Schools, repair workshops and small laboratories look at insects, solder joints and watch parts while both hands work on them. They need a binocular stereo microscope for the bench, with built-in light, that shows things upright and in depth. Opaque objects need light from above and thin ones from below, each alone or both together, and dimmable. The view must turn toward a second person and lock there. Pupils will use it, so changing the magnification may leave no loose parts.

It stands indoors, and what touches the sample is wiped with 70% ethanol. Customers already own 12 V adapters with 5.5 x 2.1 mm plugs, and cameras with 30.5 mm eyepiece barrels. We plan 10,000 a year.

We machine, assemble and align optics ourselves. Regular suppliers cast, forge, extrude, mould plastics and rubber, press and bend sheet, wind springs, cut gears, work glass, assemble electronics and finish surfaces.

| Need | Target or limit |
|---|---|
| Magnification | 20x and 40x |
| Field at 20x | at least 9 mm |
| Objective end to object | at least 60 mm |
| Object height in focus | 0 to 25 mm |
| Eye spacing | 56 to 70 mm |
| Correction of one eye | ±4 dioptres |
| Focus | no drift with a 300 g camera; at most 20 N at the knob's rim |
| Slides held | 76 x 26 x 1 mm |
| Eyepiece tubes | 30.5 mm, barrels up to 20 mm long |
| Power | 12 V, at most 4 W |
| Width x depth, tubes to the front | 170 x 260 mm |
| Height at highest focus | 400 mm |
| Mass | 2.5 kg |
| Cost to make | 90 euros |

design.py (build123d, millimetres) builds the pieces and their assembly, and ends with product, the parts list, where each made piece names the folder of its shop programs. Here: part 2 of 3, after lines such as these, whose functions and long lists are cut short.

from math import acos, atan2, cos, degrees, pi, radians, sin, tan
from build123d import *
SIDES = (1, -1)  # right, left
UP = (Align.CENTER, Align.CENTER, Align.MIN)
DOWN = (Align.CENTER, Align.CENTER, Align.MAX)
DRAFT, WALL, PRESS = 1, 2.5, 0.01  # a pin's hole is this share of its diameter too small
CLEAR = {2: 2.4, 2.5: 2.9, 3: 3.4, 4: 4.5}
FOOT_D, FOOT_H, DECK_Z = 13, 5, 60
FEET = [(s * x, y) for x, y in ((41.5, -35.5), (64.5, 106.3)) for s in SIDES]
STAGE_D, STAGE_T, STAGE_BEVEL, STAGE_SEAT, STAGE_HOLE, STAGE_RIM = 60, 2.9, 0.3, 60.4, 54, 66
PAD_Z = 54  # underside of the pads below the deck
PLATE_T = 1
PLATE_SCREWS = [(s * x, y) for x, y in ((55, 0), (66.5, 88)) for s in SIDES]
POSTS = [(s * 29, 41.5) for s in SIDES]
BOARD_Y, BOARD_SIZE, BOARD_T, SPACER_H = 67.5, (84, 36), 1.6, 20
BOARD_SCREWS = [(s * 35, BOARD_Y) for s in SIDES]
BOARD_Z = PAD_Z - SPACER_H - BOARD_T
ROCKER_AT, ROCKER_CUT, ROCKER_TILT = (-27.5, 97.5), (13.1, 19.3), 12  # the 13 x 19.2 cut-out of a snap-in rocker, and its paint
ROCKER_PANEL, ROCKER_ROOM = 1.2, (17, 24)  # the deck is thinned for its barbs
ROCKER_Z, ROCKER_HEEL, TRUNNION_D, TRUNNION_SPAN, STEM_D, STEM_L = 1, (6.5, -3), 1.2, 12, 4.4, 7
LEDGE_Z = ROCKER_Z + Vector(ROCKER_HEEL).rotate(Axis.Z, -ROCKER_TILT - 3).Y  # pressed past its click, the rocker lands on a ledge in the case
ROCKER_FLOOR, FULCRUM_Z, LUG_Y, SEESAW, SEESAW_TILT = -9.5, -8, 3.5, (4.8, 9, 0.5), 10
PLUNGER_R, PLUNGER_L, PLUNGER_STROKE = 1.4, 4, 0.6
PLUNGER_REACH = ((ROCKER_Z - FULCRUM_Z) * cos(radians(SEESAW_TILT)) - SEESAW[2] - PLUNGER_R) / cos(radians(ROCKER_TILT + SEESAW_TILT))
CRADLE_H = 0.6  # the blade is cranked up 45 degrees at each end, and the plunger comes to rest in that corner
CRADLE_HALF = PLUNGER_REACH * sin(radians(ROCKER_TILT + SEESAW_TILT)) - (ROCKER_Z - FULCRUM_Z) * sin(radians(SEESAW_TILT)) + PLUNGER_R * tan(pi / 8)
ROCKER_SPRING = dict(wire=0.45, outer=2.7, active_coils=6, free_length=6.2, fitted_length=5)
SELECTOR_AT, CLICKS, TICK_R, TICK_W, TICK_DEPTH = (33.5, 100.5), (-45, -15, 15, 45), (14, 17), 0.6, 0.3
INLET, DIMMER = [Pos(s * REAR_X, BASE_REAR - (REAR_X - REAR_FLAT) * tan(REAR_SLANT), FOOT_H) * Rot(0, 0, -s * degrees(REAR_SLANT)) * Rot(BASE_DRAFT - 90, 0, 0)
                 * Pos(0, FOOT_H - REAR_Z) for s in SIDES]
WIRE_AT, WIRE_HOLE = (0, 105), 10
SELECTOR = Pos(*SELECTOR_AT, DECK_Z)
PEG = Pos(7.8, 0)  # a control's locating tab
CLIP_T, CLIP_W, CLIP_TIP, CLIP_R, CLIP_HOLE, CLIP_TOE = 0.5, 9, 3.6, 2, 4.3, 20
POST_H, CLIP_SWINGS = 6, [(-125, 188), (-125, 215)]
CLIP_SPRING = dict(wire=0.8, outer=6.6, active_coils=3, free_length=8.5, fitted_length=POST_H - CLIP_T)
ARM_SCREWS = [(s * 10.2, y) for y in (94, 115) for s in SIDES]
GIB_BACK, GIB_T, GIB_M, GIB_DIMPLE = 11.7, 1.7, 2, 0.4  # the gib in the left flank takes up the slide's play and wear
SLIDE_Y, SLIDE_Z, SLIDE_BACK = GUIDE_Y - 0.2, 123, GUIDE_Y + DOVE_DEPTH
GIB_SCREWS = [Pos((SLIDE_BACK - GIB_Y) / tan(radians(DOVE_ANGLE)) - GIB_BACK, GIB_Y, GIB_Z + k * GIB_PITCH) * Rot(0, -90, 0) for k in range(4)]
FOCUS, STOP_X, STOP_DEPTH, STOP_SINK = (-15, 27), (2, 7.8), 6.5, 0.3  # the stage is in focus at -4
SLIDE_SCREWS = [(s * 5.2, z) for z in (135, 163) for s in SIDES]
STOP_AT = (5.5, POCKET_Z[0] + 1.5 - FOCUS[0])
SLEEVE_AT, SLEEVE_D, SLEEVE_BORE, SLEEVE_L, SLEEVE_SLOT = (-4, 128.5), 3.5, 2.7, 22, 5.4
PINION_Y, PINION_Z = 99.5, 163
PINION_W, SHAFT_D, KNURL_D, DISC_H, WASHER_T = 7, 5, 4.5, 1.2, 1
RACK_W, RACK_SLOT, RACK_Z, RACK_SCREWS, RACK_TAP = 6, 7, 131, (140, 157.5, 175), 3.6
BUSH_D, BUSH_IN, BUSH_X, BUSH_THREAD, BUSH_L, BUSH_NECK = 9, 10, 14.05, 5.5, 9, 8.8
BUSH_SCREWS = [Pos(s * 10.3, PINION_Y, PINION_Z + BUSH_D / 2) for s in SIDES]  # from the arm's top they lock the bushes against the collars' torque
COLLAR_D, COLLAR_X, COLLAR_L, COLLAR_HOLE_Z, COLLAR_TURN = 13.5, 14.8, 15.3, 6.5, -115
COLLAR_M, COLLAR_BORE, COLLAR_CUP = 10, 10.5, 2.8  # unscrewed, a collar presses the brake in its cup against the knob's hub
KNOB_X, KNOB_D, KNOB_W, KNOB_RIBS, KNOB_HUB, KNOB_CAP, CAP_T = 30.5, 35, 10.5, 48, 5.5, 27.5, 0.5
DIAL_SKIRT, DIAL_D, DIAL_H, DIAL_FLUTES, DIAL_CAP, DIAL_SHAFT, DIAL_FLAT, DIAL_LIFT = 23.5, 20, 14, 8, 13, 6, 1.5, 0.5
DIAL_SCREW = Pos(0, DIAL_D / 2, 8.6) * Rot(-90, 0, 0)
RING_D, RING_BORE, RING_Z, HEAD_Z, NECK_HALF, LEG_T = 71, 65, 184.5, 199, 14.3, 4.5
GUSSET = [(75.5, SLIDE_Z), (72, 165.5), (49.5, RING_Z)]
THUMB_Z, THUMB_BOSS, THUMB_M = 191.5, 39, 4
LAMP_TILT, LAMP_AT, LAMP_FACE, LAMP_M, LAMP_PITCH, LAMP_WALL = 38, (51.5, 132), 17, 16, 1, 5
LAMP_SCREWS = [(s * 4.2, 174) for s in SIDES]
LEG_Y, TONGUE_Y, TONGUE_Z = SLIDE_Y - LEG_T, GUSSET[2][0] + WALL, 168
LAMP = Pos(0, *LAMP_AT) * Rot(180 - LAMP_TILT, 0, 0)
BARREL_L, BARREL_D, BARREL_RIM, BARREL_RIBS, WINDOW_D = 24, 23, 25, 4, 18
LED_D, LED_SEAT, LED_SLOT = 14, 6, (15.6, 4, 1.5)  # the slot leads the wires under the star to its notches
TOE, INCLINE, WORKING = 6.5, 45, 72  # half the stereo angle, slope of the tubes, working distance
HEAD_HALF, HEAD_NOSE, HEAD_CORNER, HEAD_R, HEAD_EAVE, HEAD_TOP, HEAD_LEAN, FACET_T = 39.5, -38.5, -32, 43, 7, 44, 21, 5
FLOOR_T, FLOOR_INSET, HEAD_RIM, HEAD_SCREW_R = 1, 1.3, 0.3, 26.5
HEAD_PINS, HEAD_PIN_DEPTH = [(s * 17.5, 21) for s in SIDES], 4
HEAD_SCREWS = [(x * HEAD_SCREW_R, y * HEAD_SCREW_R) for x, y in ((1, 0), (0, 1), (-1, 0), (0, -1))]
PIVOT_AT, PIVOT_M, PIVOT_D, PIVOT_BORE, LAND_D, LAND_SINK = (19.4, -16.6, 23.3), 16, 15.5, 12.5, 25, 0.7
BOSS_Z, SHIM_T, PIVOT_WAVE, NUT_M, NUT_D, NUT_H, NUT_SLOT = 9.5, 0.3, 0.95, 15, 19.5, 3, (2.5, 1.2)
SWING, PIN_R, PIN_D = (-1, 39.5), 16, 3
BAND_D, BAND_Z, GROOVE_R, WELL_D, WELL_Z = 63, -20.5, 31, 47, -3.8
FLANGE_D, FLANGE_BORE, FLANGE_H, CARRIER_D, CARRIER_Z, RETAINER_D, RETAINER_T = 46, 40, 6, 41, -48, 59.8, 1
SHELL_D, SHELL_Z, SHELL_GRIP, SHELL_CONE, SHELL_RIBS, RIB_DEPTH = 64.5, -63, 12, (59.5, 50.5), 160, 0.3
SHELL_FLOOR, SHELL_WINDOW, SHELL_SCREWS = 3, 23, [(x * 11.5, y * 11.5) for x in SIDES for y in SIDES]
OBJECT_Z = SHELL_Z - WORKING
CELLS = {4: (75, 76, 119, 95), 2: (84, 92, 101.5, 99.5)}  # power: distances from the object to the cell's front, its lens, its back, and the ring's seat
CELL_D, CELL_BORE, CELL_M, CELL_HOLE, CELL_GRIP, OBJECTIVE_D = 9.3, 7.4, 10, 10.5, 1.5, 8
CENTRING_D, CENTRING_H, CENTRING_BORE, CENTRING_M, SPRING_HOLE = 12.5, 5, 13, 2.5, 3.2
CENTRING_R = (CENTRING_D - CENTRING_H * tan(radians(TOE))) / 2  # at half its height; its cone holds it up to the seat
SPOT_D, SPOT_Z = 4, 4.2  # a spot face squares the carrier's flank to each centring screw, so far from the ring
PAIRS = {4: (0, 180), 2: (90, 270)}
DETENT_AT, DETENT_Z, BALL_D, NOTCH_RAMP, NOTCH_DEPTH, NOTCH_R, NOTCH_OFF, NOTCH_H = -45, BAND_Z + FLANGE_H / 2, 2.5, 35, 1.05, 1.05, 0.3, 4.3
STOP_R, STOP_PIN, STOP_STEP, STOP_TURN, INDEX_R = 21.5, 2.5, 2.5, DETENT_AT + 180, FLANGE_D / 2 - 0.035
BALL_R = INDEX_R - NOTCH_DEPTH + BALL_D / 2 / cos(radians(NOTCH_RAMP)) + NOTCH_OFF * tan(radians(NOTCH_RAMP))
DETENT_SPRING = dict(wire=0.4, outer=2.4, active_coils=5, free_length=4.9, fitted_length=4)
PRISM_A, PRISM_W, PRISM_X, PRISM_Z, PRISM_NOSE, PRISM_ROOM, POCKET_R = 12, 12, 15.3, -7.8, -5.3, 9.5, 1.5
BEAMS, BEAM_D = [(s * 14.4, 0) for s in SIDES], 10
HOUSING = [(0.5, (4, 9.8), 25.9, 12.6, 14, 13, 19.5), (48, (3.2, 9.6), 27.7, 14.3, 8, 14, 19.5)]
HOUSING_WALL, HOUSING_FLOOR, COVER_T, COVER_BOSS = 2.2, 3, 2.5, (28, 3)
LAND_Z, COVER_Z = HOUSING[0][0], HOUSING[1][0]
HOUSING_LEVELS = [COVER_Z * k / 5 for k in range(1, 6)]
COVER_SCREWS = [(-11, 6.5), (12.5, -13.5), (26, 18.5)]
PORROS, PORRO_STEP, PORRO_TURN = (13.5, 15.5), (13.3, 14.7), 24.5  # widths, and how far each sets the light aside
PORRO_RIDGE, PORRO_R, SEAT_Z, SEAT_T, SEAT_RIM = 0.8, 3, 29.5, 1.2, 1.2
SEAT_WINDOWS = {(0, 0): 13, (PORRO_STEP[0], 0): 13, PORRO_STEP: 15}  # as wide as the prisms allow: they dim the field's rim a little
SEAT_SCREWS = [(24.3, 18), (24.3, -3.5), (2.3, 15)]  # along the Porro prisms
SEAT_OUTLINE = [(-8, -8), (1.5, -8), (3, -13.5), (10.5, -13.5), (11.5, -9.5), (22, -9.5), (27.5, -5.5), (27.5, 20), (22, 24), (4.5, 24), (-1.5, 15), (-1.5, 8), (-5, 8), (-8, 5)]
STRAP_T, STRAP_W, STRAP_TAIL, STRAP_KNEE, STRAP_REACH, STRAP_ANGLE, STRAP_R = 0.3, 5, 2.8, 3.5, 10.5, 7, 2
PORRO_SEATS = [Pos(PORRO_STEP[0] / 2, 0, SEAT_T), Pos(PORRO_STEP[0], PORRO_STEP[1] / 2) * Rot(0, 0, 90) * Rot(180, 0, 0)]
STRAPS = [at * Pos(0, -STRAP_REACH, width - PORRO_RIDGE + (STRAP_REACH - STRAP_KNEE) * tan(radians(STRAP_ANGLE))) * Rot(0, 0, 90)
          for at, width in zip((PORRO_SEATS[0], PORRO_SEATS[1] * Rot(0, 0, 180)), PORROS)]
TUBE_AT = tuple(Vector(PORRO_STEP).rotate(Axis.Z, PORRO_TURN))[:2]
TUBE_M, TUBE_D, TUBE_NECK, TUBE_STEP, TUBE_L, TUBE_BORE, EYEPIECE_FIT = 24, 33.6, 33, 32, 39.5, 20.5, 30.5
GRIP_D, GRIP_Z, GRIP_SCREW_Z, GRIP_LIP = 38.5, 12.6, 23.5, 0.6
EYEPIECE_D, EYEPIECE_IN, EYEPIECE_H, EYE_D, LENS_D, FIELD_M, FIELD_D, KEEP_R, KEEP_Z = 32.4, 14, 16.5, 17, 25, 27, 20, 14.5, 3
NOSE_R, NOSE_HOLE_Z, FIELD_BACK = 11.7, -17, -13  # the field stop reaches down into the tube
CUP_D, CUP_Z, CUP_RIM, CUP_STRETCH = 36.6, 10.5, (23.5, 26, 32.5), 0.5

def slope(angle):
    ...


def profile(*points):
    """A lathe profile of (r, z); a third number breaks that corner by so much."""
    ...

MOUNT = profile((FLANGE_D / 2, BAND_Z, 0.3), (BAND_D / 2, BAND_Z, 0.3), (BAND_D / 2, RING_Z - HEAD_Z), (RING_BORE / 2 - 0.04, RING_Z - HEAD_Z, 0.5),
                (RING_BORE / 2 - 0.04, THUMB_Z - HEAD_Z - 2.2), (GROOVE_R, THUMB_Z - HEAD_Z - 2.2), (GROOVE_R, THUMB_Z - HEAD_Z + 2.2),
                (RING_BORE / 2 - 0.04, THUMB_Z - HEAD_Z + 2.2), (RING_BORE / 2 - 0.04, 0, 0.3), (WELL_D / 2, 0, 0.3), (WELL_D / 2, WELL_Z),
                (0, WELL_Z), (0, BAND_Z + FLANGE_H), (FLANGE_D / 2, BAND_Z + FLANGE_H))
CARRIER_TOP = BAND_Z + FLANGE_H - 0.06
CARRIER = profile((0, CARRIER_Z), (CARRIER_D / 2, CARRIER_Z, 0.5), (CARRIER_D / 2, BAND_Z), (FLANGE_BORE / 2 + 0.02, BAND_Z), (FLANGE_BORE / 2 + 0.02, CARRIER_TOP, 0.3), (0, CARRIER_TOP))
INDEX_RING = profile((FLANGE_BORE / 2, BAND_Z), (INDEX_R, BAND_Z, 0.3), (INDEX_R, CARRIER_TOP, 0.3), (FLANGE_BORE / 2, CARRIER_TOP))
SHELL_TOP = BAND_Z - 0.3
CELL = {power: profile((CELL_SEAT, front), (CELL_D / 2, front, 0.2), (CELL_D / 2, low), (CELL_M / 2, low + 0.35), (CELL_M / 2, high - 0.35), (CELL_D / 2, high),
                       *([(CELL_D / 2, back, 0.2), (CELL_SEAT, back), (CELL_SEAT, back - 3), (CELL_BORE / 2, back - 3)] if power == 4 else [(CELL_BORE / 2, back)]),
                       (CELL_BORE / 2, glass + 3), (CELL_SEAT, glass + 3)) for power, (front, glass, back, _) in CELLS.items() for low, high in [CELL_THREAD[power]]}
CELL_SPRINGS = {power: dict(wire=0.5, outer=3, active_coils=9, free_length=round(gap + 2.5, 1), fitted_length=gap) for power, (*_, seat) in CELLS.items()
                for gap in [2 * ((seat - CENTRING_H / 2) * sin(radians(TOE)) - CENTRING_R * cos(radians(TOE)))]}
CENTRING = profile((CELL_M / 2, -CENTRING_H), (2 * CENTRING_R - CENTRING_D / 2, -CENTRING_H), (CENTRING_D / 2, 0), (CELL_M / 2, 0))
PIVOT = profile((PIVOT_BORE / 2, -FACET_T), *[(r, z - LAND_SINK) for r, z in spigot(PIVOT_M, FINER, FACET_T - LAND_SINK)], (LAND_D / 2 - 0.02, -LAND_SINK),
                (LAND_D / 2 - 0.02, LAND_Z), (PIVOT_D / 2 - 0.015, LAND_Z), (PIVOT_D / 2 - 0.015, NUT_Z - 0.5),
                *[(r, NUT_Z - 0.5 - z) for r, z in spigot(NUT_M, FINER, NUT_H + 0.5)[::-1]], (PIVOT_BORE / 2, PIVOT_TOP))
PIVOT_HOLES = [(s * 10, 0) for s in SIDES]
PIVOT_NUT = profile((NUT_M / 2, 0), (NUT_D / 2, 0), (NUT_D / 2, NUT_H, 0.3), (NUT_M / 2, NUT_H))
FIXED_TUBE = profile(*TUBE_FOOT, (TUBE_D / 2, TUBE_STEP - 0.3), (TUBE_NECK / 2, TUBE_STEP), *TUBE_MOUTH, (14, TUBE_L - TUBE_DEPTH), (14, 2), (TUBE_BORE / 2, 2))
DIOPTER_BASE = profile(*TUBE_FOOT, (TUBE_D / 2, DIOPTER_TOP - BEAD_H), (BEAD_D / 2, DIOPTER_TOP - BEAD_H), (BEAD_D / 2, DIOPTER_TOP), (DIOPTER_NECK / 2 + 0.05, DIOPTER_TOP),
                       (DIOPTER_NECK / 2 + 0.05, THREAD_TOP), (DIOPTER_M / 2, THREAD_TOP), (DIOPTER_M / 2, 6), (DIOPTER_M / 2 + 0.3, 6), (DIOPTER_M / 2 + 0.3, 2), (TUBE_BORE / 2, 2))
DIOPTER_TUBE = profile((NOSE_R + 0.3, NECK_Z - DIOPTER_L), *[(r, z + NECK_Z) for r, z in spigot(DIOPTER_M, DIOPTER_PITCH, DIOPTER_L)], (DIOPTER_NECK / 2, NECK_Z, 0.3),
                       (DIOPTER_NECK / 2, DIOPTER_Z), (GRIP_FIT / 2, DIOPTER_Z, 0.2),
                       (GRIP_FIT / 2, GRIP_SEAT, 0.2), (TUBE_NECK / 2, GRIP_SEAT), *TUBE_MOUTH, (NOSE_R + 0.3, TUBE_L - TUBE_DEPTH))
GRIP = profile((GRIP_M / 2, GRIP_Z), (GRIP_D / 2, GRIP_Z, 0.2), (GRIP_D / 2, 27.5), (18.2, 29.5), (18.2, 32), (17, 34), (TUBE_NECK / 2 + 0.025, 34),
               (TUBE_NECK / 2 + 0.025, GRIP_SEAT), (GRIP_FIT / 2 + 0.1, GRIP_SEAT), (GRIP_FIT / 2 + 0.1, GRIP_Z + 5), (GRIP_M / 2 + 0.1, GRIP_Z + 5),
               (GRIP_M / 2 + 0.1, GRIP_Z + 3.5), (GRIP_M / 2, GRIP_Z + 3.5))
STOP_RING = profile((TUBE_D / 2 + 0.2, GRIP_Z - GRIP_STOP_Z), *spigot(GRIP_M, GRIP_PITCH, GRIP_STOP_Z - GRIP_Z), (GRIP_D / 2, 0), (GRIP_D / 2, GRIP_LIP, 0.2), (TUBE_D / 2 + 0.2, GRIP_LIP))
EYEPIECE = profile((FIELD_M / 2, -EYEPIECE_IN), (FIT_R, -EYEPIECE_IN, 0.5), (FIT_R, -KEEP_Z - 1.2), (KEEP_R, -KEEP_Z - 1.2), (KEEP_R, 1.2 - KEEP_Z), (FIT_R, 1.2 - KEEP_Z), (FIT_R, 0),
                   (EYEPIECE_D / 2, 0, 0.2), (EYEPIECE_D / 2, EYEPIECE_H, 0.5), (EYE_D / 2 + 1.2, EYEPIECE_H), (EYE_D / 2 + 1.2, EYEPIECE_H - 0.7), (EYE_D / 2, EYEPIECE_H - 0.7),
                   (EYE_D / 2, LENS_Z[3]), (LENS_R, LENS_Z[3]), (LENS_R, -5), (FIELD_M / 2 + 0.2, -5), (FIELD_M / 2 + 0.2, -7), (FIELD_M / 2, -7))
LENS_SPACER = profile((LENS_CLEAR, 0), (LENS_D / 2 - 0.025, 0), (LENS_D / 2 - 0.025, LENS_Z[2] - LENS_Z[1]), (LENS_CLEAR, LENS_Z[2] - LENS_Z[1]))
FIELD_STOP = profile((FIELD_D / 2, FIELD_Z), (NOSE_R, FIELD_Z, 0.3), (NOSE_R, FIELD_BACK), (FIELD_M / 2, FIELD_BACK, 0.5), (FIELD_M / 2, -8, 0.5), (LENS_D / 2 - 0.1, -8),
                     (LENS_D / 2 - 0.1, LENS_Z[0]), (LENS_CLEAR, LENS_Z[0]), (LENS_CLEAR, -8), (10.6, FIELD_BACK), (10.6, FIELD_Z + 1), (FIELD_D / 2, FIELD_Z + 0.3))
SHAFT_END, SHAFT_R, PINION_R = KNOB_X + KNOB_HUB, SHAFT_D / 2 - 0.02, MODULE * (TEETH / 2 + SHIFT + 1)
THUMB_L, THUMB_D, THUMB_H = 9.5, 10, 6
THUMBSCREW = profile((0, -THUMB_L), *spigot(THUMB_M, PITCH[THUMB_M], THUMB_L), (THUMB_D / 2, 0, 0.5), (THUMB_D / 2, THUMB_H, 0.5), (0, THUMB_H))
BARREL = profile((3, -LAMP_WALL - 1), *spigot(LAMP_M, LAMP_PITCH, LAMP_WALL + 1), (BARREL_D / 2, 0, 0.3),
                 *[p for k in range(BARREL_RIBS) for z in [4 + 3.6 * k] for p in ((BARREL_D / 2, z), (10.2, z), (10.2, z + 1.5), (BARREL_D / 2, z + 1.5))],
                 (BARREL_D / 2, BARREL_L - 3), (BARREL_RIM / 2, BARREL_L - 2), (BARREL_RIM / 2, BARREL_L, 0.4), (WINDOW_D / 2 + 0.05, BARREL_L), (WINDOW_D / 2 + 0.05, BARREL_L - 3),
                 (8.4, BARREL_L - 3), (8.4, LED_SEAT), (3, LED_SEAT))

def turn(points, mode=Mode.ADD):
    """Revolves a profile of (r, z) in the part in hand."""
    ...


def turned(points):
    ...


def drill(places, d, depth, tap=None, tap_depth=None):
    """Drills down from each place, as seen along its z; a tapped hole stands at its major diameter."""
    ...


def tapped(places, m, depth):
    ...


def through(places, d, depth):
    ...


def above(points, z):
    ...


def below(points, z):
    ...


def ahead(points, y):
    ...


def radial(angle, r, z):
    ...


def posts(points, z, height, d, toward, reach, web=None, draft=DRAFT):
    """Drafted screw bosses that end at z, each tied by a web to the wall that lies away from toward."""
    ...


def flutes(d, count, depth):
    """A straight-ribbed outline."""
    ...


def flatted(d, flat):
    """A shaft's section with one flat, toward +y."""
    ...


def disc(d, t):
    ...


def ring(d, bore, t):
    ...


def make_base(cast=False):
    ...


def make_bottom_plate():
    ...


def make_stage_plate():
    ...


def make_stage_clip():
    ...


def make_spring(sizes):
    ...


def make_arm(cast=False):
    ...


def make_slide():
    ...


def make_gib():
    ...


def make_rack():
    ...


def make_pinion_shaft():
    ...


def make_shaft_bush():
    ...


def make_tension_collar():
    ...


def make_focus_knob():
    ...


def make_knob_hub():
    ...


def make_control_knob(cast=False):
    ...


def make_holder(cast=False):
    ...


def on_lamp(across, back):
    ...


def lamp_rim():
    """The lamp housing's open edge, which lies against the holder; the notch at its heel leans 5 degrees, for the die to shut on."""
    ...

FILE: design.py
def make_lamp_housing(cast=False):
    with BuildPart() as room:
        with BuildSketch(Plane.YZ):
            heel, on_tongue = on_lamp(-LAMP_FACE - 9, LAMP_WALL), lambda z: (TONGUE_Y - (z - TONGUE_Z) * slope(DRAFT), z)
            Polygon(on_tongue(156), on_lamp(LAMP_FACE - WALL, LAMP_WALL), heel, (90, heel[1]), (90, HEAD_Z), on_tongue(HEAD_Z), align=None)
        extrude(amount=NECK_HALF, both=True)
        for s in SIDES:
            split(bisect_by=Plane((s * (NECK_HALF - 2), 76, 0), z_dir=(-s, slope(2.3), 0)))
    with BuildPart() as housing:
        with BuildSketch(Plane.YZ):
            Polygon((GUSSET[2][0], 157), on_lamp(LAMP_FACE, 0), *lamp_rim(), align=None)
        extrude(amount=NECK_HALF, both=True)
        for s in SIDES:
            split(bisect_by=Plane((s * NECK_HALF, 76, 0), z_dir=(-s, slope(DRAFT), 0)))
        add(room.part, mode=Mode.SUBTRACT)
        if not cast:
            through([LAMP], LAMP_M, LAMP_WALL)
            through(ahead(LAMP_SCREWS, GUSSET[2][0]), CLEAR[3], WALL + 1)
    return housing.part


def make_lamp_barrel():
    with BuildPart() as barrel:
        turn(BARREL)
        with BuildSketch(Plane.XY.offset(LED_SEAT)):
            SlotOverall(*LED_SLOT[:2], rotation=90)
        extrude(amount=-LED_SLOT[2], mode=Mode.SUBTRACT)
    return barrel.part


def make_thumbscrew():
    return turned(THUMBSCREW)


# ---- Head

def facet(side):
    """Where a prism housing stands on the head."""
    return Pos(side * PIVOT_AT[0], *PIVOT_AT[1:]) * Rot(INCLINE, 0, 0) * Rot(0, side * TOE, 0)


def beam(angle, distance):
    """A place on the path of light from the object toward that side of the turret."""
    return Pos(0, 0, OBJECT_Z) * Rot(0, 0, angle) * Rot(0, TOE, 0) * Pos(0, 0, distance)


def head_plan(inset, z=0, lean=0):
    half, r, front = HEAD_HALF - inset - z * slope(1.5), HEAD_R - inset - z * slope(1.5), 1.6 * inset + z * slope(1.5)
    corner = (r * r - half * half) ** 0.5 - lean
    with BuildSketch() as plan:
        with BuildLine():
            Polyline((-half, corner), (-half, HEAD_CORNER + front), (0, HEAD_NOSE + front), (half, HEAD_CORNER + front), (half, corner))
            ThreePointArc((half, corner), (0, r - lean), (-half, corner))
        make_face()
        fillet(plan.vertices().sort_by(Axis.Y)[0], 40)
        fillet(plan.vertices().group_by(Axis.Y)[1], 1.5)
    return Pos(0, 0, z) * plan.sketch


def head_form(inset, sink):
    with BuildPart() as form:
        loft([head_plan(inset, HEAD_RIM), head_plan(inset, HEAD_EAVE - inset / 4), head_plan(inset, HEAD_TOP - inset, HEAD_LEAN - inset / 3)], ruled=True)
        for s in SIDES:
            split(bisect_by=Plane(facet(s)).offset(-sink), keep=Keep.BOTTOM)
    return form.part


def make_head_body(cast=False):
    with BuildPart() as room:
        add(head_form(WALL, FACET_T))
        add(posts(HEAD_SCREWS + HEAD_PINS, FLOOR_T, HEAD_TOP, 6, (0, 0), 16, web=2.2, draft=0.7), mode=Mode.SUBTRACT)
    with BuildPart() as body:
        add(head_form(0, -0.4 * cast))
        add(room.part, mode=Mode.SUBTRACT)
        extrude(head_plan(FLOOR_INSET), FLOOR_T, dir=(0, 0, 1), mode=Mode.SUBTRACT)  # the floor laps this ledge against dust and stray light
        if not cast:
            drill(below(HEAD_PINS, FLOOR_T), PIN_D + 0.05, HEAD_PIN_DEPTH + 1)
            through([facet(s) for s in SIDES], LAND_D, LAND_SINK)
            through([facet(s) for s in SIDES], PIVOT_M, FACET_T + 1)
            through([facet(s) * Pos(0, PIN_R) for s in SIDES], PIN_D * (1 - PRESS), FACET_T + 1)
            tapped(below(HEAD_SCREWS, FLOOR_T), 3, 8.5)
    return body.part


def make_head_floor():
    with BuildPart() as floor:
        extrude(head_plan(FLOOR_INSET + 0.2), FLOOR_T, dir=(0, 0, 1))
        with BuildSketch():
            RectangleRounded(45, 32, 3)
        extrude(amount=FLOOR_T, mode=Mode.SUBTRACT)
        through(above(HEAD_SCREWS + HEAD_PINS, FLOOR_T), CLEAR[3], FLOOR_T)
    return floor.part


def make_head_mount():
    with BuildPart() as mount:
        turn(MOUNT)
        through(above(HEAD_SCREWS, 0), CLEAR[3], -BAND_Z)
        with BuildSketch(Plane.XY.offset(WELL_Z)):  # a pocket locates each deflecting prism, which is cemented by its ground sides
            with Locations(*[(s * PRISM_X, PRISM_NOSE) for s in SIDES]):
                with Locations((0, (PRISM_ROOM - PRISM_NOSE) / 2)):
                    RectangleRounded(PRISM_W + 0.1, PRISM_ROOM - PRISM_NOSE, POCKET_R)
                with GridLocations(PRISM_W + 0.1 - 2 * POCKET_R, 0, 2, 1):
                    SlotCenterPoint((0, POCKET_R), (0, 0), 2 * POCKET_R)
        extrude(amount=PRISM_Z - WELL_Z, mode=Mode.SUBTRACT)
        through(above(BEAMS, PRISM_Z), BEAM_D, 7)
        through(above(HEAD_PINS, 0), PIN_D * (1 - PRESS), -BAND_Z)
        through([Rot(0, 0, STOP_TURN) * Pos(STOP_R, 0, WELL_Z)], STOP_PIN - 0.02, 11)
        through([radial(DETENT_AT, BAND_D / 2, DETENT_Z)], BALL_D + 0.05, 11)
        through([radial(DETENT_AT, BAND_D / 2, DETENT_Z)], 3, 4.5)
    return mount.part


def centring_screws(power):
    """Where the screws of that pair of objectives meet their rings, square to the cone."""
    return [beam(angle, CELLS[power][3] - CENTRING_H / 2) * radial(s * 45, CENTRING_R, 0) * Rot(0, TOE, 0) for angle in PAIRS[power] for s in SIDES]


def spring_seat(power):
    """Where the spring between that pair of objectives meets the first ring, looking toward the second."""
    return beam(PAIRS[power][0], CELLS[power][3] - CENTRING_H / 2) * Pos(-CENTRING_R, 0) * Rot(0, -90 - TOE, 0)


def make_lens_carrier():
    with BuildPart() as carrier:
        turn(CARRIER)
        for power, (*_, seat) in CELLS.items():
            through([beam(angle, 125) for angle in PAIRS[power]], CELL_HOLE, 45)
            through([beam(angle, seat) for angle in PAIRS[power]], CENTRING_BORE, 15)
            through([at * Pos(0, 0, 9) for at in centring_screws(power)], SPOT_D, 9 - SPOT_Z)
            through([at * Pos(0, 0, SPOT_Z) for at in centring_screws(power)], CENTRING_M, SPOT_Z + 0.5)
            through([spring_seat(power) * Pos(0, 0, 27)], SPRING_HOLE, 28)
        tapped(below(SHELL_SCREWS, CARRIER_Z), 3, 6.5)
    return carrier.part


def notches():
    """The two clicks, each a little beyond its stop: x points outward from the vee's apex."""
    return [Rot(0, 0, DETENT_AT + 45 + s * 45) * Pos(INDEX_R - NOTCH_DEPTH, s * NOTCH_OFF) for s in SIDES]


def stop_step():
    """The cut in the index ring's top whose two ends meet the stop pin."""
    ends = [(0, 28, -1), (0, 17, -1), (45, 15, 0), (90, 17, 1), (90, 28, 1)]
    return [tuple(Vector(r, side * STOP_PIN / 2).rotate(Axis.Z, STOP_TURN + angle))[:2] for angle, r, side in ends]


def make_index_ring():
    with BuildPart() as index:
        turn(INDEX_RING)
        with BuildSketch() as vee:
            Polygon((0, 0), (2, -2 / slope(NOTCH_RAMP)), (2, 2 / slope(NOTCH_RAMP)), align=None)
            fillet(vee.vertices().sort_by(Axis.X)[0], NOTCH_R)
        with BuildSketch(Plane.XY.offset(CARRIER_TOP)):
            with Locations(*notches()):
                add(vee.sketch)
        extrude(amount=-NOTCH_H, mode=Mode.SUBTRACT)
        with BuildSketch(Plane.XY.offset(CARRIER_TOP)):
            Polygon(*stop_step()[::-1], (-FLANGE_D, 0), align=None)
        extrude(amount=STOP_STEP, dir=(0, 0, -1), mode=Mode.SUBTRACT)
    return index.part


def make_retainer():
    with BuildPart() as retainer:
        add(ring(RETAINER_D, CARRIER_D + 0.6, RETAINER_T))
        through(above(HEAD_SCREWS, RETAINER_T), CLEAR[3], RETAINER_T)
    return retainer.part


def make_turret_shell():
    with BuildPart() as ribs:  # four posts carry the shell, and the shoulders of their ribs centre it on the carrier
        add(posts(SHELL_SCREWS, CARRIER_Z + 2.5, SHELL_Z - CARRIER_Z - 1, 7, (0, 0), 12, web=2.2))
        with Locations((0, 0, CARRIER_Z)):
            Cylinder(CARRIER_D / 2 + 0.08, 3, align=UP, mode=Mode.SUBTRACT)
        turn([(0, SHELL_Z), (SHELL_CONE[1] / 2 - 1, SHELL_Z), (SHELL_CONE[0] / 2 - 1, SHELL_TOP - SHELL_GRIP), (0, SHELL_TOP - SHELL_GRIP)], Mode.INTERSECT)
    with BuildPart() as shell:
        loft([Pos(0, 0, SHELL_TOP - down) * flutes(SHELL_D - 2 * down * slope(DRAFT), SHELL_RIBS, RIB_DEPTH) for down in (0, SHELL_GRIP)])
        turn(profile((0, SHELL_Z), (SHELL_CONE[1] / 2, SHELL_Z, 0.8), (SHELL_CONE[0] / 2, SHELL_TOP - SHELL_GRIP), (0, SHELL_TOP - SHELL_GRIP)))
        floor = SHELL_Z + SHELL_FLOOR
        turn([(0, floor), (22.2, floor), (23.3, floor + 1), (27.5, SHELL_TOP - SHELL_GRIP + 1.5), (30.2, SHELL_TOP - 6), (30.4, SHELL_TOP), (0, SHELL_TOP)], Mode.SUBTRACT)
        add(ribs.part)
        with BuildSketch(Plane.XY.offset(floor)):
            RectangleRounded(SHELL_WINDOW, SHELL_WINDOW, 5.5, rotation=45)
        extrude(amount=-SHELL_FLOOR, taper=2, mode=Mode.SUBTRACT)
        with Locations(*above(SHELL_SCREWS, SHELL_Z)):
            Cone(CLEAR[3] / 2 + 0.3, CLEAR[3] / 2, CARRIER_Z - SHELL_Z, align=UP, mode=Mode.SUBTRACT)
            Cone(3.4, 1.4, 2, align=UP, mode=Mode.SUBTRACT)
    return shell.part


def cell_grip(power):
    return radial(90, CELL_D / 2, CELLS[power][0] + CELL_GRIP + 4 * (power == 4))


def make_objective_cell(power):  # z is the distance from the object
    with BuildPart() as cell:
        turn(CELL[power])
        through([cell_grip(power)], CELL_GRIP, CELL_D)  # for the pin that turns it
    return cell.part


def make_centring_ring():
    return turned(CENTRING)


def housing_section(z, inset=0):
    (z0, *low), (z1, *high) = HOUSING
    centre, radius, flat, slant, *corners = [a + (b - a) * ((z - z0) / (z1 - z0)) for a, b in zip((Vector(low[0]), *low[1:]), (Vector(high[0]), *high[1:]))]
    with BuildSketch() as section:
        with Locations(centre):
            add(Rot(0, 0, 180) * Face(Wire.make_circle(radius - inset)))
        with Locations(Rot(0, 0, -slant) * Pos(inset - flat, 0)):
            Rectangle(radius, 4 * radius, align=(Align.MAX, Align.CENTER), mode=Mode.SUBTRACT)
        for end, corner in zip((0, -1), corners):
            fillet(section.vertices().sort_by(Axis.Y)[end], corner - inset)
    return Pos(0, 0, z) * section.sketch


def seat_screws():
    return [tuple(Vector(p).rotate(Axis.Z, PORRO_TURN))[:2] for p in SEAT_SCREWS]


def handed(part, side):
    return part if side > 0 else part.mirror(Plane.YZ)


def sided(place, side):
    """A place of the right side, or its image on the left."""
    frame = Plane(place)
    return Location(Plane(*[(side * v.X, v.Y, v.Z) for v in (frame.origin, frame.x_dir, frame.z_dir)]))


def make_prism_housing(side, cast=False):
    centre = HOUSING[1][1]
    with BuildPart() as room:
        loft([housing_section(z, HOUSING_WALL) for z in (HOUSING_FLOOR + 0.3, *HOUSING_LEVELS)])
        for points, z in ((COVER_SCREWS, COVER_Z), (seat_screws(), SEAT_Z - SEAT_RIM)):
            add(posts(points, z, -z, 5, centre, 6, draft=0.6), mode=Mode.SUBTRACT)
        add(posts([(0, 0)], BOSS_Z + 0.3, -BOSS_Z, NUT_D, (4, -1), 14, web=15), mode=Mode.SUBTRACT)
    with BuildPart() as housing:
        loft([housing_section(z) for z in (LAND_Z, *HOUSING_LEVELS)])
        add(room.part, mode=Mode.SUBTRACT)
        with Locations((0, 0, BOSS_Z + 0.3)):
            Cone(PIVOT_D / 2 - 0.7, PIVOT_D / 2 - 0.35, BOSS_Z - HOUSING_WALL, align=DOWN, mode=Mode.SUBTRACT)
        with BuildSketch(Plane.XY.offset(LAND_Z)):  # stop slot
            SlotArc(Edge.make_circle(PIN_R, start_angle=91 - SWING[1], end_angle=89 - SWING[0]), PIN_D + 0.5)
        extrude(amount=1.8, mode=Mode.SUBTRACT)
        if cast:
            with Locations((0, 0, LAND_Z)):
                Cylinder(LAND_D / 2 - 0.2, 0.3, align=DOWN)
        else:
            through([Pos(0, 0, BOSS_Z + 1)], NUT_D + 0.25, 1)
            through([Pos(0, 0, BOSS_Z)], PIVOT_D, BOSS_Z)
            tapped(above(COVER_SCREWS, COVER_Z) + above(seat_screws(), SEAT_Z - SEAT_RIM), 2.5, 6)
    return handed(housing.part, side)


def make_housing_cover(side, cast=False):
    with BuildPart() as cover:
        extrude(Pos(0, 0, -COVER_Z) * housing_section(COVER_Z), COVER_T, dir=(0, 0, 1), taper=2)
        fillet(cover.edges().group_by(Axis.Z)[-1], 0.7)
        with Locations(TUBE_AT):
            Cone(COVER_BOSS[0] / 2 - 0.2, COVER_BOSS[0] / 2, COVER_BOSS[1], align=DOWN)
        with Locations((*TUBE_AT, COVER_T)):
            Cone(TUBE_M / 2 - 0.7, TUBE_M / 2 - 1, COVER_T + COVER_BOSS[1], align=DOWN, mode=Mode.SUBTRACT)
        through(above(COVER_SCREWS, COVER_T), CLEAR[2.5], COVER_T)
        if not cast:
            through(above([TUBE_AT], COVER_T), TUBE_M, COVER_T + COVER_BOSS[1])
    return handed(cover.part, side)


def make_pivot():
    with BuildPart() as pivot:
        turn(PIVOT)
        through(above(PIVOT_HOLES, LAND_Z), 2, LAND_Z + LAND_SINK)
    return pivot.part


def make_pivot_nut():
    with BuildPart() as ring_nut:
        turn(PIVOT_NUT)
        with Locations((0, 0, NUT_H)):
            Box(NUT_D + 1, *NUT_SLOT, align=DOWN, mode=Mode.SUBTRACT)
    return ring_nut.part


def make_prism_seat(side, cast=False):  # a pocket on each face squares the two Porro prisms to each other
    with BuildPart() as seat:
        with BuildSketch(Plane.XY.offset(-SEAT_RIM)) as outline:
            Polygon(*SEAT_OUTLINE, align=None)
            fillet(outline.vertices(), 2)
        extrude(amount=SEAT_T + 2 * SEAT_RIM)
        for at, strap, width in zip(PORRO_SEATS, STRAPS, PORROS):
            with BuildSketch(at):
                RectangleRounded(2 * width - 0.1, width + 0.1, PORRO_R)
            extrude(amount=SEAT_RIM, mode=Mode.SUBTRACT)
            with Locations(strap):
                Cone(2.6, 2.3, (at.inverse() * strap).position.Z - SEAT_RIM, align=DOWN)
        with BuildSketch() as window:
            for at, d in SEAT_WINDOWS.items():
                with Locations(at):
                    Circle(d / 2)
            with Locations((PORRO_STEP[0], 0)):
                Rectangle(PORRO_STEP[0], 9.5, align=(Align.MAX, Align.CENTER))
                Rectangle(9.5, PORRO_STEP[1], align=(Align.CENTER, Align.MIN))
            fillet(window.edges().filter_by(GeomType.LINE).vertices(), 0.7)
        extrude(amount=3, both=True, mode=Mode.SUBTRACT)
        through(above(SEAT_SCREWS, SEAT_T + SEAT_RIM), CLEAR[2.5], SEAT_T + 2 * SEAT_RIM)
        if not cast:
            tapped(STRAPS, 2, 6)
    return handed(seat.part, side)


def strap_plan(reach):
    with BuildSketch() as plan:
        with Locations((-STRAP_TAIL, 0)):
            RectangleRounded(STRAP_TAIL + reach, STRAP_W, 1, align=(Align.MIN, Align.CENTER))
        Circle(CLEAR[2] / 2, mode=Mode.SUBTRACT)
    return plan.sketch


def make_prism_strap():  # its tip presses on a Porro prism's ridge
    middle, far = STRAP_T / 2, STRAP_REACH + 1
    with BuildPart() as strap:
        with BuildSketch(Plane.XZ):
            with BuildLine():
                FilletPolyline((-STRAP_TAIL, middle), (STRAP_KNEE, middle), (far, middle - (far - STRAP_KNEE) * slope(STRAP_ANGLE)), radius=STRAP_R + middle)
                offset(amount=middle)
            make_face()
        extrude(amount=STRAP_W, both=True)
        extrude(strap_plan(STRAP_REACH), 2, both=True, mode=Mode.INTERSECT)
    return strap.part


def eyepiece_tube(points):
    with BuildPart() as tube:
        turn(points)
        through([radial(0, TUBE_NECK / 2, TUBE_L - KEEP_Z)], 2, 2)
    return tube.part


def make_fixed_tube():
    return eyepiece_tube(FIXED_TUBE)


def make_diopter_tube():
    return eyepiece_tube(DIOPTER_TUBE)


def make_diopter_base():
    return turned(DIOPTER_BASE)


def make_diopter_ring():
    with BuildPart() as grip:
        turn(GRIP)
        through([radial(0, GRIP_D / 2, GRIP_SCREW_Z)], 1.6, 2.5)
    return grip.part


def make_stop_ring():
    return turned(STOP_RING)


def make_eyepiece_barrel():
    return turned(EYEPIECE)


def make_lens_spacer():
    return turned(LENS_SPACER)


def make_field_stop():
    with BuildPart() as stop:
        turn(FIELD_STOP)
        through([radial(a, NOSE_R, NOSE_HOLE_Z) for a in (0, 180)], 2, 2)
    return stop.part


def make_eyecup():
    r, grip = CUP_D / 2, EYEPIECE_D / 2 - CUP_STRETCH
    with BuildPart() as cup:
        turn([(grip, CUP_Z), (r - 0.6, CUP_Z), (r, CUP_Z + 0.6), (r, CUP_RIM[2] + 1), (grip + 0.6, CUP_RIM[2] + 1), (grip + 0.3, EYEPIECE_H + 1.5), (grip - 0.9, EYEPIECE_H + 1),
              (grip - 0.9, EYEPIECE_H), (grip, EYEPIECE_H)])
        with BuildSketch(Plane.XZ):
            with BuildLine():
                rim = ThreePointArc(*zip((-r - 0.5, 0, r + 0.5), CUP_RIM))
                Polyline(rim @ 1, (r + 0.5, 40), (-r - 0.5, 40), rim @ 0)
            make_face()
        extrude(amount=CUP_D, both=True, mode=Mode.SUBTRACT)
        fillet([e for e in cup.edges() if e.geom_type == GeomType.BSPLINE], 0.6)
    return cup.part


def make_driver_board():
    with BuildPart() as board:
        with BuildSketch():
            Rectangle(*BOARD_SIZE)
        extrude(amount=BOARD_T)
        through(above([(x, 0) for x, _ in BOARD_SCREWS], BOARD_T), 4.3, BOARD_T)
    return board.part


# ---- Bought parts

def cross(z, d):
    with Locations((0, 0, z)):
        for turn_by in (0, 90):
            Box(0.55 * d, 0.14 * d, 0.22 * d, rotation=(0, 0, turn_by), align=DOWN, mode=Mode.SUBTRACT)


def hexagon(z, across, depth, mode=Mode.SUBTRACT):
    with BuildSketch(Plane.XY.offset(z)) as section:
        RegularPolygon(across / 2, 6, major_radius=False)
    extrude(section.sketch, -depth, mode=mode)


def shank(m, length):
    return [(0, -length), (0.38 * m, -length), (m / 2, 0.12 * m - length)]


def pan_screw(m, length):
    d, h = {1.6: (3.2, 1.3), 2: (4, 1.6), 2.5: (5, 2.1), 3: (5.6, 2.4), 4: (8, 3.1)}[m]
    with BuildPart() as screw:
        turn([*shank(m, length), (m / 2, 0), (d / 2, 0), (d / 2, h), (0, h)])
        fillet(screw.edges().sort_by(Axis.Z)[-1], 0.55 * h)
        cross(h, d)
    return screw.part


def flat_screw(m, length, d, socket=None):
    with BuildPart() as screw:
        turn([*shank(m, length), (m / 2, (m - d) / 2), (d / 2, 0), (0, 0)])
        hexagon(0, socket, 1.3) if socket else cross(0, d)
    return screw.part


def cap_screw(m, length, d, h, socket, shoulder=(0, 0)):
    neck = [(m / 2, -shoulder[1]), (shoulder[0] / 2, -shoulder[1]), (shoulder[0] / 2, 0)] if shoulder[0] else [(m / 2, 0)]
    with BuildPart() as screw:
        turn([*shank(m, length), *neck, (d / 2, 0), (d / 2, h - 0.4), (d / 2 - 0.35, h), (0, h)])
        hexagon(h, socket, 0.55 * h)
    return screw.part


def set_screw(m, length):
    with BuildPart() as screw:
        turn([*shank(m, length), (m / 2, 0), (0, 0)])
        hexagon(0, {2: 0.9, 2.5: 1.3, 3: 1.5}[m], 0.39 * length)
    return screw.part

def nut(m, across, h):
    with BuildPart() as part:
        hexagon(h, across, h, Mode.ADD)
        through([Pos(0, 0, h)], m, h)
    return part.part


def dowel(d, length):
    return turned(profile((0, 0), (d / 2, 0, d / 10), (d / 2, length, d / 10), (0, length)))


def flanged_bush(d, bore, length):
    return turned([(bore / 2, -length), (d / 2, -length), (d / 2, 0), (d / 2 + 1, 0), (d / 2 + 1, 1), (bore / 2, 1)])


def lens(d, edge, under=0, over=0):
    """A lens with flat rims, whose faces have the radii under and over; 0 is flat."""
    r = 0.464 * d
    under, over = [radius and radius * (1 - (1 - (r / radius) ** 2) ** 0.5) for radius in (under, over)]
    with BuildPart() as glass:
        with BuildSketch(Plane.XZ):
            with BuildLine():
                Polyline((r, 0), (d / 2, 0), (d / 2, edge), (r, edge))
                for z, bulge in ((0, -under), (edge, over)):
                    TangentArc((0, z + bulge), (r, z), tangent=(1, 0)) if bulge else Line((0, z), (r, z))
                Line((0, -under), (0, edge + over))
            make_face()
        revolve(axis=Axis.Z)
    return glass.part


def deflecting_prism():
    a, apex = PRISM_A / 2, PRISM_A / (1 - slope(INCLINE / 2))
    with BuildPart() as prism:
        with BuildSketch(Plane.YZ):
            Polygon((PRISM_NOSE, 0), (a, 0), (apex - a, apex), (PRISM_NOSE, a + PRISM_NOSE), align=None)
        extrude(amount=PRISM_W / 2, both=True)
    return prism.part


def porro_prism(width):
    with BuildPart() as prism:
        with BuildSketch(Plane.XZ):
            Polygon((-width, 0), (width, 0), (0, width), align=None)
        extrude(amount=width, both=True)
        with BuildSketch():
            RectangleRounded(2 * width - 0.2, width, PORRO_R)
        extrude(amount=width - PORRO_RIDGE, mode=Mode.INTERSECT)
    return prism.part


def led():
    with BuildPart() as lamp:
        turn([(0, 0), (LED_D / 2, 0), (LED_D / 2, 1.6), (3.5, 1.6), (3.5, 3.6), (0, 3.6)])
        with Locations((0, 0, 3.6)):
            Sphere(2.6, arc_size1=0, align=UP)
        with Locations(*[(0, s * LED_D / 2, 0) for s in SIDES]):
            Cylinder(1.2, 1.6, align=UP, mode=Mode.SUBTRACT)
    return lamp.part


def rocker_body():
    with BuildPart() as switch:
        Box(15, 21, 2, align=UP)
        Box(12.8, 19, 11, align=DOWN)
        with BuildSketch(Plane.YZ):
            for s in SIDES:
                Polygon((s * 9.5, -ROCKER_PANEL - 0.1), (s * 10.1, -ROCKER_PANEL - 0.1), (s * 9.5, -8), align=None)
        extrude(amount=3, both=True)
        with Locations((0, 0, 2)):
            for length, floor in ((17, LEDGE_Z), (SEESAW[1] + 0.6, ROCKER_FLOOR)):
                Box(10.4, length, 2 - floor, align=DOWN, mode=Mode.SUBTRACT)
        with Locations(Pos(0, 0, ROCKER_Z) * Rot(0, 90, 0)):
            Cylinder(TRUNNION_D / 2 + 0.02, TRUNNION_SPAN + 0.2, mode=Mode.SUBTRACT)
        with BuildSketch(Plane.YZ):
            for y, foot, top in ((0, ROCKER_FLOOR, FULCRUM_Z), *[(s * LUG_Y, -17, FULCRUM_Z + CRADLE_H / cos(radians(SEESAW_TILT))) for s in SIDES]):
                Polygon((y - 0.4, foot), (y + 0.4, foot), *[(y + d, top - abs(y + d) * slope(SEESAW_TILT)) for d in (0.4, 0, -0.4)], align=None)
        extrude(amount=SEESAW[0] / 2, both=True)
        with Locations(*[(s * 2, 0, ROCKER_FLOOR) for s in SIDES]):  # the fulcrum's ears locate the blade
            Box(0.8, 0.8, 2.5, align=UP)
    return switch.part


def rocker_key():
    with BuildPart() as key:
        with BuildSketch(Plane.YZ):
            Polygon((-ROCKER_HEEL[0], ROCKER_HEEL[1]), ROCKER_HEEL, (7.4, 4), (0, 3), (-7.4, 4), align=None)
        extrude(amount=5.15, both=True)
        Cylinder(TRUNNION_D / 2, TRUNNION_SPAN, rotation=(0, 90, 0))
        Cylinder(STEM_D / 2, STEM_L, align=DOWN)
        through([Pos(0, 0, ROCKER_SPRING["fitted_length"] + PLUNGER_L - PLUNGER_REACH)], 2 * PLUNGER_R + 0.1, 2 * STEM_L)
    return key.part


def rocker_plunger():
    with BuildPart() as plunger:
        Sphere(PLUNGER_R)
        Cylinder(PLUNGER_R, PLUNGER_L, align=UP)
    return plunger.part


def contact_blade():
    width, length, t = SEESAW
    top = [(CRADLE_HALF, t), (CRADLE_HALF + CRADLE_H, t + CRADLE_H)]
    with BuildPart() as blade:
        with BuildSketch(Plane.YZ):
            Polygon((0, 0), *[(y + t * tan(pi / 8), z - t) for y, z in top], (length / 2, CRADLE_H), (length / 2, t + CRADLE_H), *top[::-1], (0, t), align=None)
            mirror(about=Plane.YZ)
        extrude(amount=width / 2, both=True)
        with Locations(*[(s * width / 2, 0) for s in SIDES]):
            Box(1.7, 1.05, t, align=UP, mode=Mode.SUBTRACT)
    return blade.part


def control_body(d, depth):
    """A panel control with an M7 bush; z = 0 is the panel's outer face."""
    with BuildPart() as control:
        turn([(0, -WALL - depth), (d / 2, -WALL - depth), (d / 2, -WALL), (3.5, -WALL), (3.5, 4), (3.02, 4), (3.02, -5), (0, -5)])
        with Locations(*[(x, -5, -WALL - depth) for x in (-4, 0, 4)]):
            Box(1.5, 0.6, 4, align=DOWN)
        with Locations(PEG * Pos(0, 0, -WALL)):
            Box(1.2, 2.4, 2.3, align=UP)
    return control.part


def control_shaft():
    with BuildPart() as shaft:
        with Locations((0, 0, -5)):
            Cylinder(DIAL_SHAFT / 2, 10, align=UP)
        extrude(flatted(DIAL_SHAFT, DIAL_FLAT), DIAL_LIFT + DIAL_H - 2.3)
    return shaft.part


def jack():
    return turned([(0, -13), (3.25, -13), (3.25, -8), (4, -8), (4, 0), (5, 0), (5, 2), (2.8, 2), (2.8, -7), (1, -7), (1, 1), (0, 1)])


if __name__ == "__main__":
    flip, head = Rot(180, 0, 0), Pos(0, 0, HEAD_Z)
    clips = [Pos(x, y, DECK_Z) * Rot(0, 0, -s * CLIP_TOE) for s, (x, y) in zip(SIDES, POSTS)]
    dials = [SELECTOR * Rot(0, 0, CLICKS[1]), DIMMER]
    rocker = Pos(*ROCKER_AT, DECK_Z)
    key = rocker * Pos(0, 0, ROCKER_Z) * Rot(-ROCKER_TILT, 0, 0)
    plunger = key * Pos(0, 0, -PLUNGER_REACH)
    contact = rocker * Pos(0, 0, FULCRUM_Z) * Rot(SEESAW_TILT, 0, 0)
    ends = [Pos(0, PINION_Y, PINION_Z) * Rot(0, s * 90, 0) for s in SIDES]
    collars = [end * Pos(0, 0, COLLAR_X) * Rot(0, 0, COLLAR_TURN) for end in ends]
    brakes = [end * Pos(0, 0, COLLAR_X + COLLAR_L - COLLAR_CUP) for end in ends]
    sides = [head * facet(s) for s in SIDES]
    right, left = tubes = [at * Pos(s * TUBE_AT[0], TUBE_AT[1], COVER_Z + COVER_T) for s, at in zip(SIDES, sides)]
    eyes = [tube * Pos(0, 0, TUBE_L) for tube in tubes]
    keepers = [right * Rot(0, 0, 90), left * Rot(0, 0, -31)]
    grip = left * Rot(0, 0, -38)
    seats = [at * Pos(0, 0, SEAT_Z) * Rot(0, 0, s * PORRO_TURN) for s, at in zip(SIDES, sides)]
    cells = {power: [head * beam(angle, 0) for angle in PAIRS[power]] for power in CELLS}
    centring = [head * at for power in CELLS for at in centring_screws(power)]
    detent = head * radial(DETENT_AT, BALL_R, DETENT_Z)
    lower_led, upper_led = Pos(0, 0, FOOT_H + PLATE_T), LAMP * Pos(0, 0, LED_SEAT)
    board = Pos(0, BOARD_Y, BOARD_Z)

    def copies(piece, places):
        return [place * piece for place in places]

    def on_both(points, z):
        return [at * Pos(s * x, y, z) for s, at in zip(SIDES, sides) for x, y in points]

    def on_seats(*places):
        return [seat * sided(at, s) for s, seat in zip(SIDES, seats) for at in places]

    assembly = Compound(children=[
        Pos() * make_base(),  # Base-1
        Pos(0, 0, FOOT_H) * make_bottom_plate(),  # Bottom plate-1
        *copies(pan_screw(3, 8), below(PLATE_SCREWS, FOOT_H)),  # Plate screw
        *copies(turned([(0, -FOOT_H), (0.42 * FOOT_D, -FOOT_H), (FOOT_D / 2, 0), (0, 0)]), above(FEET, FOOT_H)),  # Foot
        Pos(0, 0, DECK_Z - STAGE_T) * make_stage_plate(),  # Stage plate-1
        *copies(make_stage_clip(), clips),  # Stage clip
        *copies(make_spring(CLIP_SPRING), clips),  # Clip spring
        *copies(cap_screw(3, POST_H + 5, 7.5, 4, 3.5, (4, POST_H)), above(POSTS, DECK_Z + POST_H)),  # Clip post
        rocker * rocker_body(),  # Rocker switch-1
        key * rocker_key(),  # Rocker-1
        plunger * rocker_plunger(),  # Rocker plunger-1
        plunger * Pos(0, 0, PLUNGER_L) * make_spring(ROCKER_SPRING),  # Rocker spring-1
        contact * contact_blade(),  # Contact blade-1
        SELECTOR * control_body(17, 12),  # Selector switch-1
        dials[0] * control_shaft(),  # Selector shaft-1
        DIMMER * control_body(17, 9),  # Dimmer-1
        dials[1] * control_shaft(),  # Dimmer shaft-1
        *copies(nut(7, 10, 2), [SELECTOR, DIMMER]),  # Panel nut
        *copies(make_control_knob(), [at * Pos(0, 0, DIAL_LIFT) for at in dials]),  # Control knob
        *copies(set_screw(3, 8), [at * Pos(0, 0, DIAL_LIFT) * DIAL_SCREW * Pos(0, 0, DIAL_FLAT + 8 - DIAL_D / 2) for at in dials]),  # Control screw
        *copies(disc(DIAL_CAP, CAP_T), [at * Pos(0, 0, DIAL_LIFT + DIAL_H - CAP_T) for at in dials]),  # Control cap
        INLET * jack(),  # Power jack-1
        INLET * Pos(0, 0, -WALL - 4) * nut(8, 13, 4),  # Jack nut-1
        *copies(flat_screw(4, 12, 7.5), above(BOARD_SCREWS, DECK_Z - 0.15)),  # Deck screw
        *copies(nut(4, 7, SPACER_H), above(BOARD_SCREWS, PAD_Z - SPACER_H)),  # Board spacer
        board * make_driver_board(),  # Driver board-1
        *copies(pan_screw(4, 8), below(BOARD_SCREWS, BOARD_Z)),  # Board screw
        *copies(led(), [lower_led, upper_led]),  # LED
        lower_led * turned([(2.8, 3.6), (4, 3.6), (10, 13), (10, 14), (0, 14), (0, 7), (2.8, 7)]),  # Condenser lens-1
        Pos(*WIRE_AT, DECK_Z) * flanged_bush(WIRE_HOLE - 0.06, 7, 7),  # Wire bush-1
        Pos() * make_arm(),  # Arm-1
        *copies(cap_screw(4, 14, 7, 4, 3), below(ARM_SCREWS, PAD_Z)),  # Arm screw
        ends[0] * make_pinion_shaft(),  # Pinion shaft-1
        *copies(make_shaft_bush(), [end * Pos(0, 0, BUSH_X) for end in ends]),  # Shaft bush
        *copies(set_screw(3, 10), [at * Pos(0, 0, 10) for at in BUSH_SCREWS]),  # Bush screw
        *copies(make_tension_collar(), collars),  # Tension collar
        *copies(set_screw(2, 2), [at * radial(0, BUSH_NECK / 2 + 2, COLLAR_HOLE_Z) for at in collars]),  # Collar screw
        *copies(ring(10, 5.2, DISC_H), brakes),  # Disc spring
        *copies(ring(10, 5.3, WASHER_T), [at * Pos(0, 0, DISC_H) for at in brakes]),  # Thrust washer
        *copies(ring(10, 5.3, WASHER_T), [at * Pos(0, 0, DISC_H + WASHER_T) for at in brakes]),  # Friction washer
        *copies(make_focus_knob(), [end * Pos(0, 0, KNOB_X) for end in ends]),  # Focus knob
        *copies(make_knob_hub(), [end * Pos(0, 0, KNOB_X) for end in ends]),  # Knob hub
        *copies(pan_screw(2.5, 6), [end * Pos(0, 0, SHAFT_END + 2) for end in ends]),  # Knob screw
        *copies(disc(KNOB_CAP, CAP_T), [end * Pos(0, 0, KNOB_X + KNOB_W - CAP_T) for end in ends]),  # Focus cap
        Pos() * make_slide(),  # Slide-1
        Pos() * make_gib(),  # Gib-1
        *copies(set_screw(GIB_M, 4), [at * Pos(0, 0, 4 - GIB_DIMPLE - 0.14) for at in GIB_SCREWS]),  # Gib screw
        Pos() * make_rack(),  # Rack-1
        *copies(pan_screw(2, 6), ahead([(0, z) for z in RACK_SCREWS], SLIDE_Y)),  # Rack screw
        Pos() * make_holder(),  # Holder-1
        *copies(pan_screw(3, 8), ahead(SLIDE_SCREWS, LEG_Y)),  # Slide screw
        *copies(pan_screw(3, 10), ahead([STOP_AT], LEG_Y + STOP_SINK)),  # Stop screw
        *copies(flanged_bush(SLEEVE_D, SLEEVE_BORE, SLEEVE_L), ahead([SLEEVE_AT], LEG_Y)),  # Wire sleeve
        radial(180, GROOVE_R + THUMB_L, THUMB_Z) * make_thumbscrew(),  # Thumbscrew-1
        Pos() * make_lamp_housing(),  # Lamp housing-1
        *copies(pan_screw(3, 8), ahead(LAMP_SCREWS, GUSSET[2][0])),  # Lamp screw
        LAMP * make_lamp_barrel(),  # Lamp barrel-1
        LAMP * Pos(0, 0, BARREL_L - 3) * lens(WINDOW_D, 2, under=13),  # Lamp lens-1
        head * make_head_body(),  # Head body-1
        head * make_head_floor(),  # Head floor-1
        head * make_head_mount(),  # Head mount-1
        head * Pos(0, 0, BAND_Z - RETAINER_T) * make_retainer(),  # Retainer-1
        *copies(pan_screw(3, 30), [head * at for at in below(HEAD_SCREWS, BAND_Z - RETAINER_T)]),  # Head screw
        *copies(dowel(PIN_D, 2 * HEAD_PIN_DEPTH), above(HEAD_PINS, HEAD_Z - HEAD_PIN_DEPTH)),  # Head pin
        *copies(deflecting_prism(), [head * Pos(s * PRISM_X, 0, PRISM_Z) for s in SIDES]),  # Deflecting prism
        head * Rot(0, 0, STOP_TURN) * Pos(STOP_R, 0, CARRIER_TOP - STOP_STEP + 0.3) * dowel(STOP_PIN, 8),  # Turret stop pin-1
        detent * Sphere(BALL_D / 2),  # Detent ball-1
        detent * Pos(0, 0, BALL_D / 2) * make_spring(DETENT_SPRING),  # Detent spring-1
        detent * Pos(0, 0, BALL_D / 2 + DETENT_SPRING["fitted_length"] + 2.5) * set_screw(3, 2.5),  # Detent screw-1
        head * make_lens_carrier(),  # Lens carrier-1
        head * make_index_ring(),  # Index ring-1
        *copies(make_objective_cell(4), cells[4]),  # Long cell
        *copies(make_objective_cell(2), cells[2]),  # Short cell
        *copies(lens(OBJECTIVE_D, 3, under=80, over=25), [at * Pos(0, 0, CELLS[4][1]) for at in cells[4]]),  # Objective 4x
        *copies(lens(OBJECTIVE_D, 2, over=-31), [at * Pos(0, 0, CELLS[4][2] - 3) for at in cells[4]]),  # Rear lens 4x
        *copies(lens(OBJECTIVE_D, 3, under=120, over=39), [at * Pos(0, 0, CELLS[2][1]) for at in cells[2]]),  # Objective 2x
        *copies(make_centring_ring(), [at * Pos(0, 0, CELLS[power][3]) for power in CELLS for at in cells[power]]),  # Centring ring
        *copies(set_screw(CENTRING_M, 5), [at * Pos(0, 0, 5) for at in centring]),  # Centring screw
        head * spring_seat(4) * make_spring(CELL_SPRINGS[4]),  # Long cell spring-1
        head * spring_seat(2) * make_spring(CELL_SPRINGS[2]),  # Short cell spring-1
        head * make_turret_shell(),  # Turret shell-1
        *copies(flat_screw(3, 20, 6.72, 2), [head * at for at in below(SHELL_SCREWS, SHELL_Z + 0.04)]),  # Shell screw
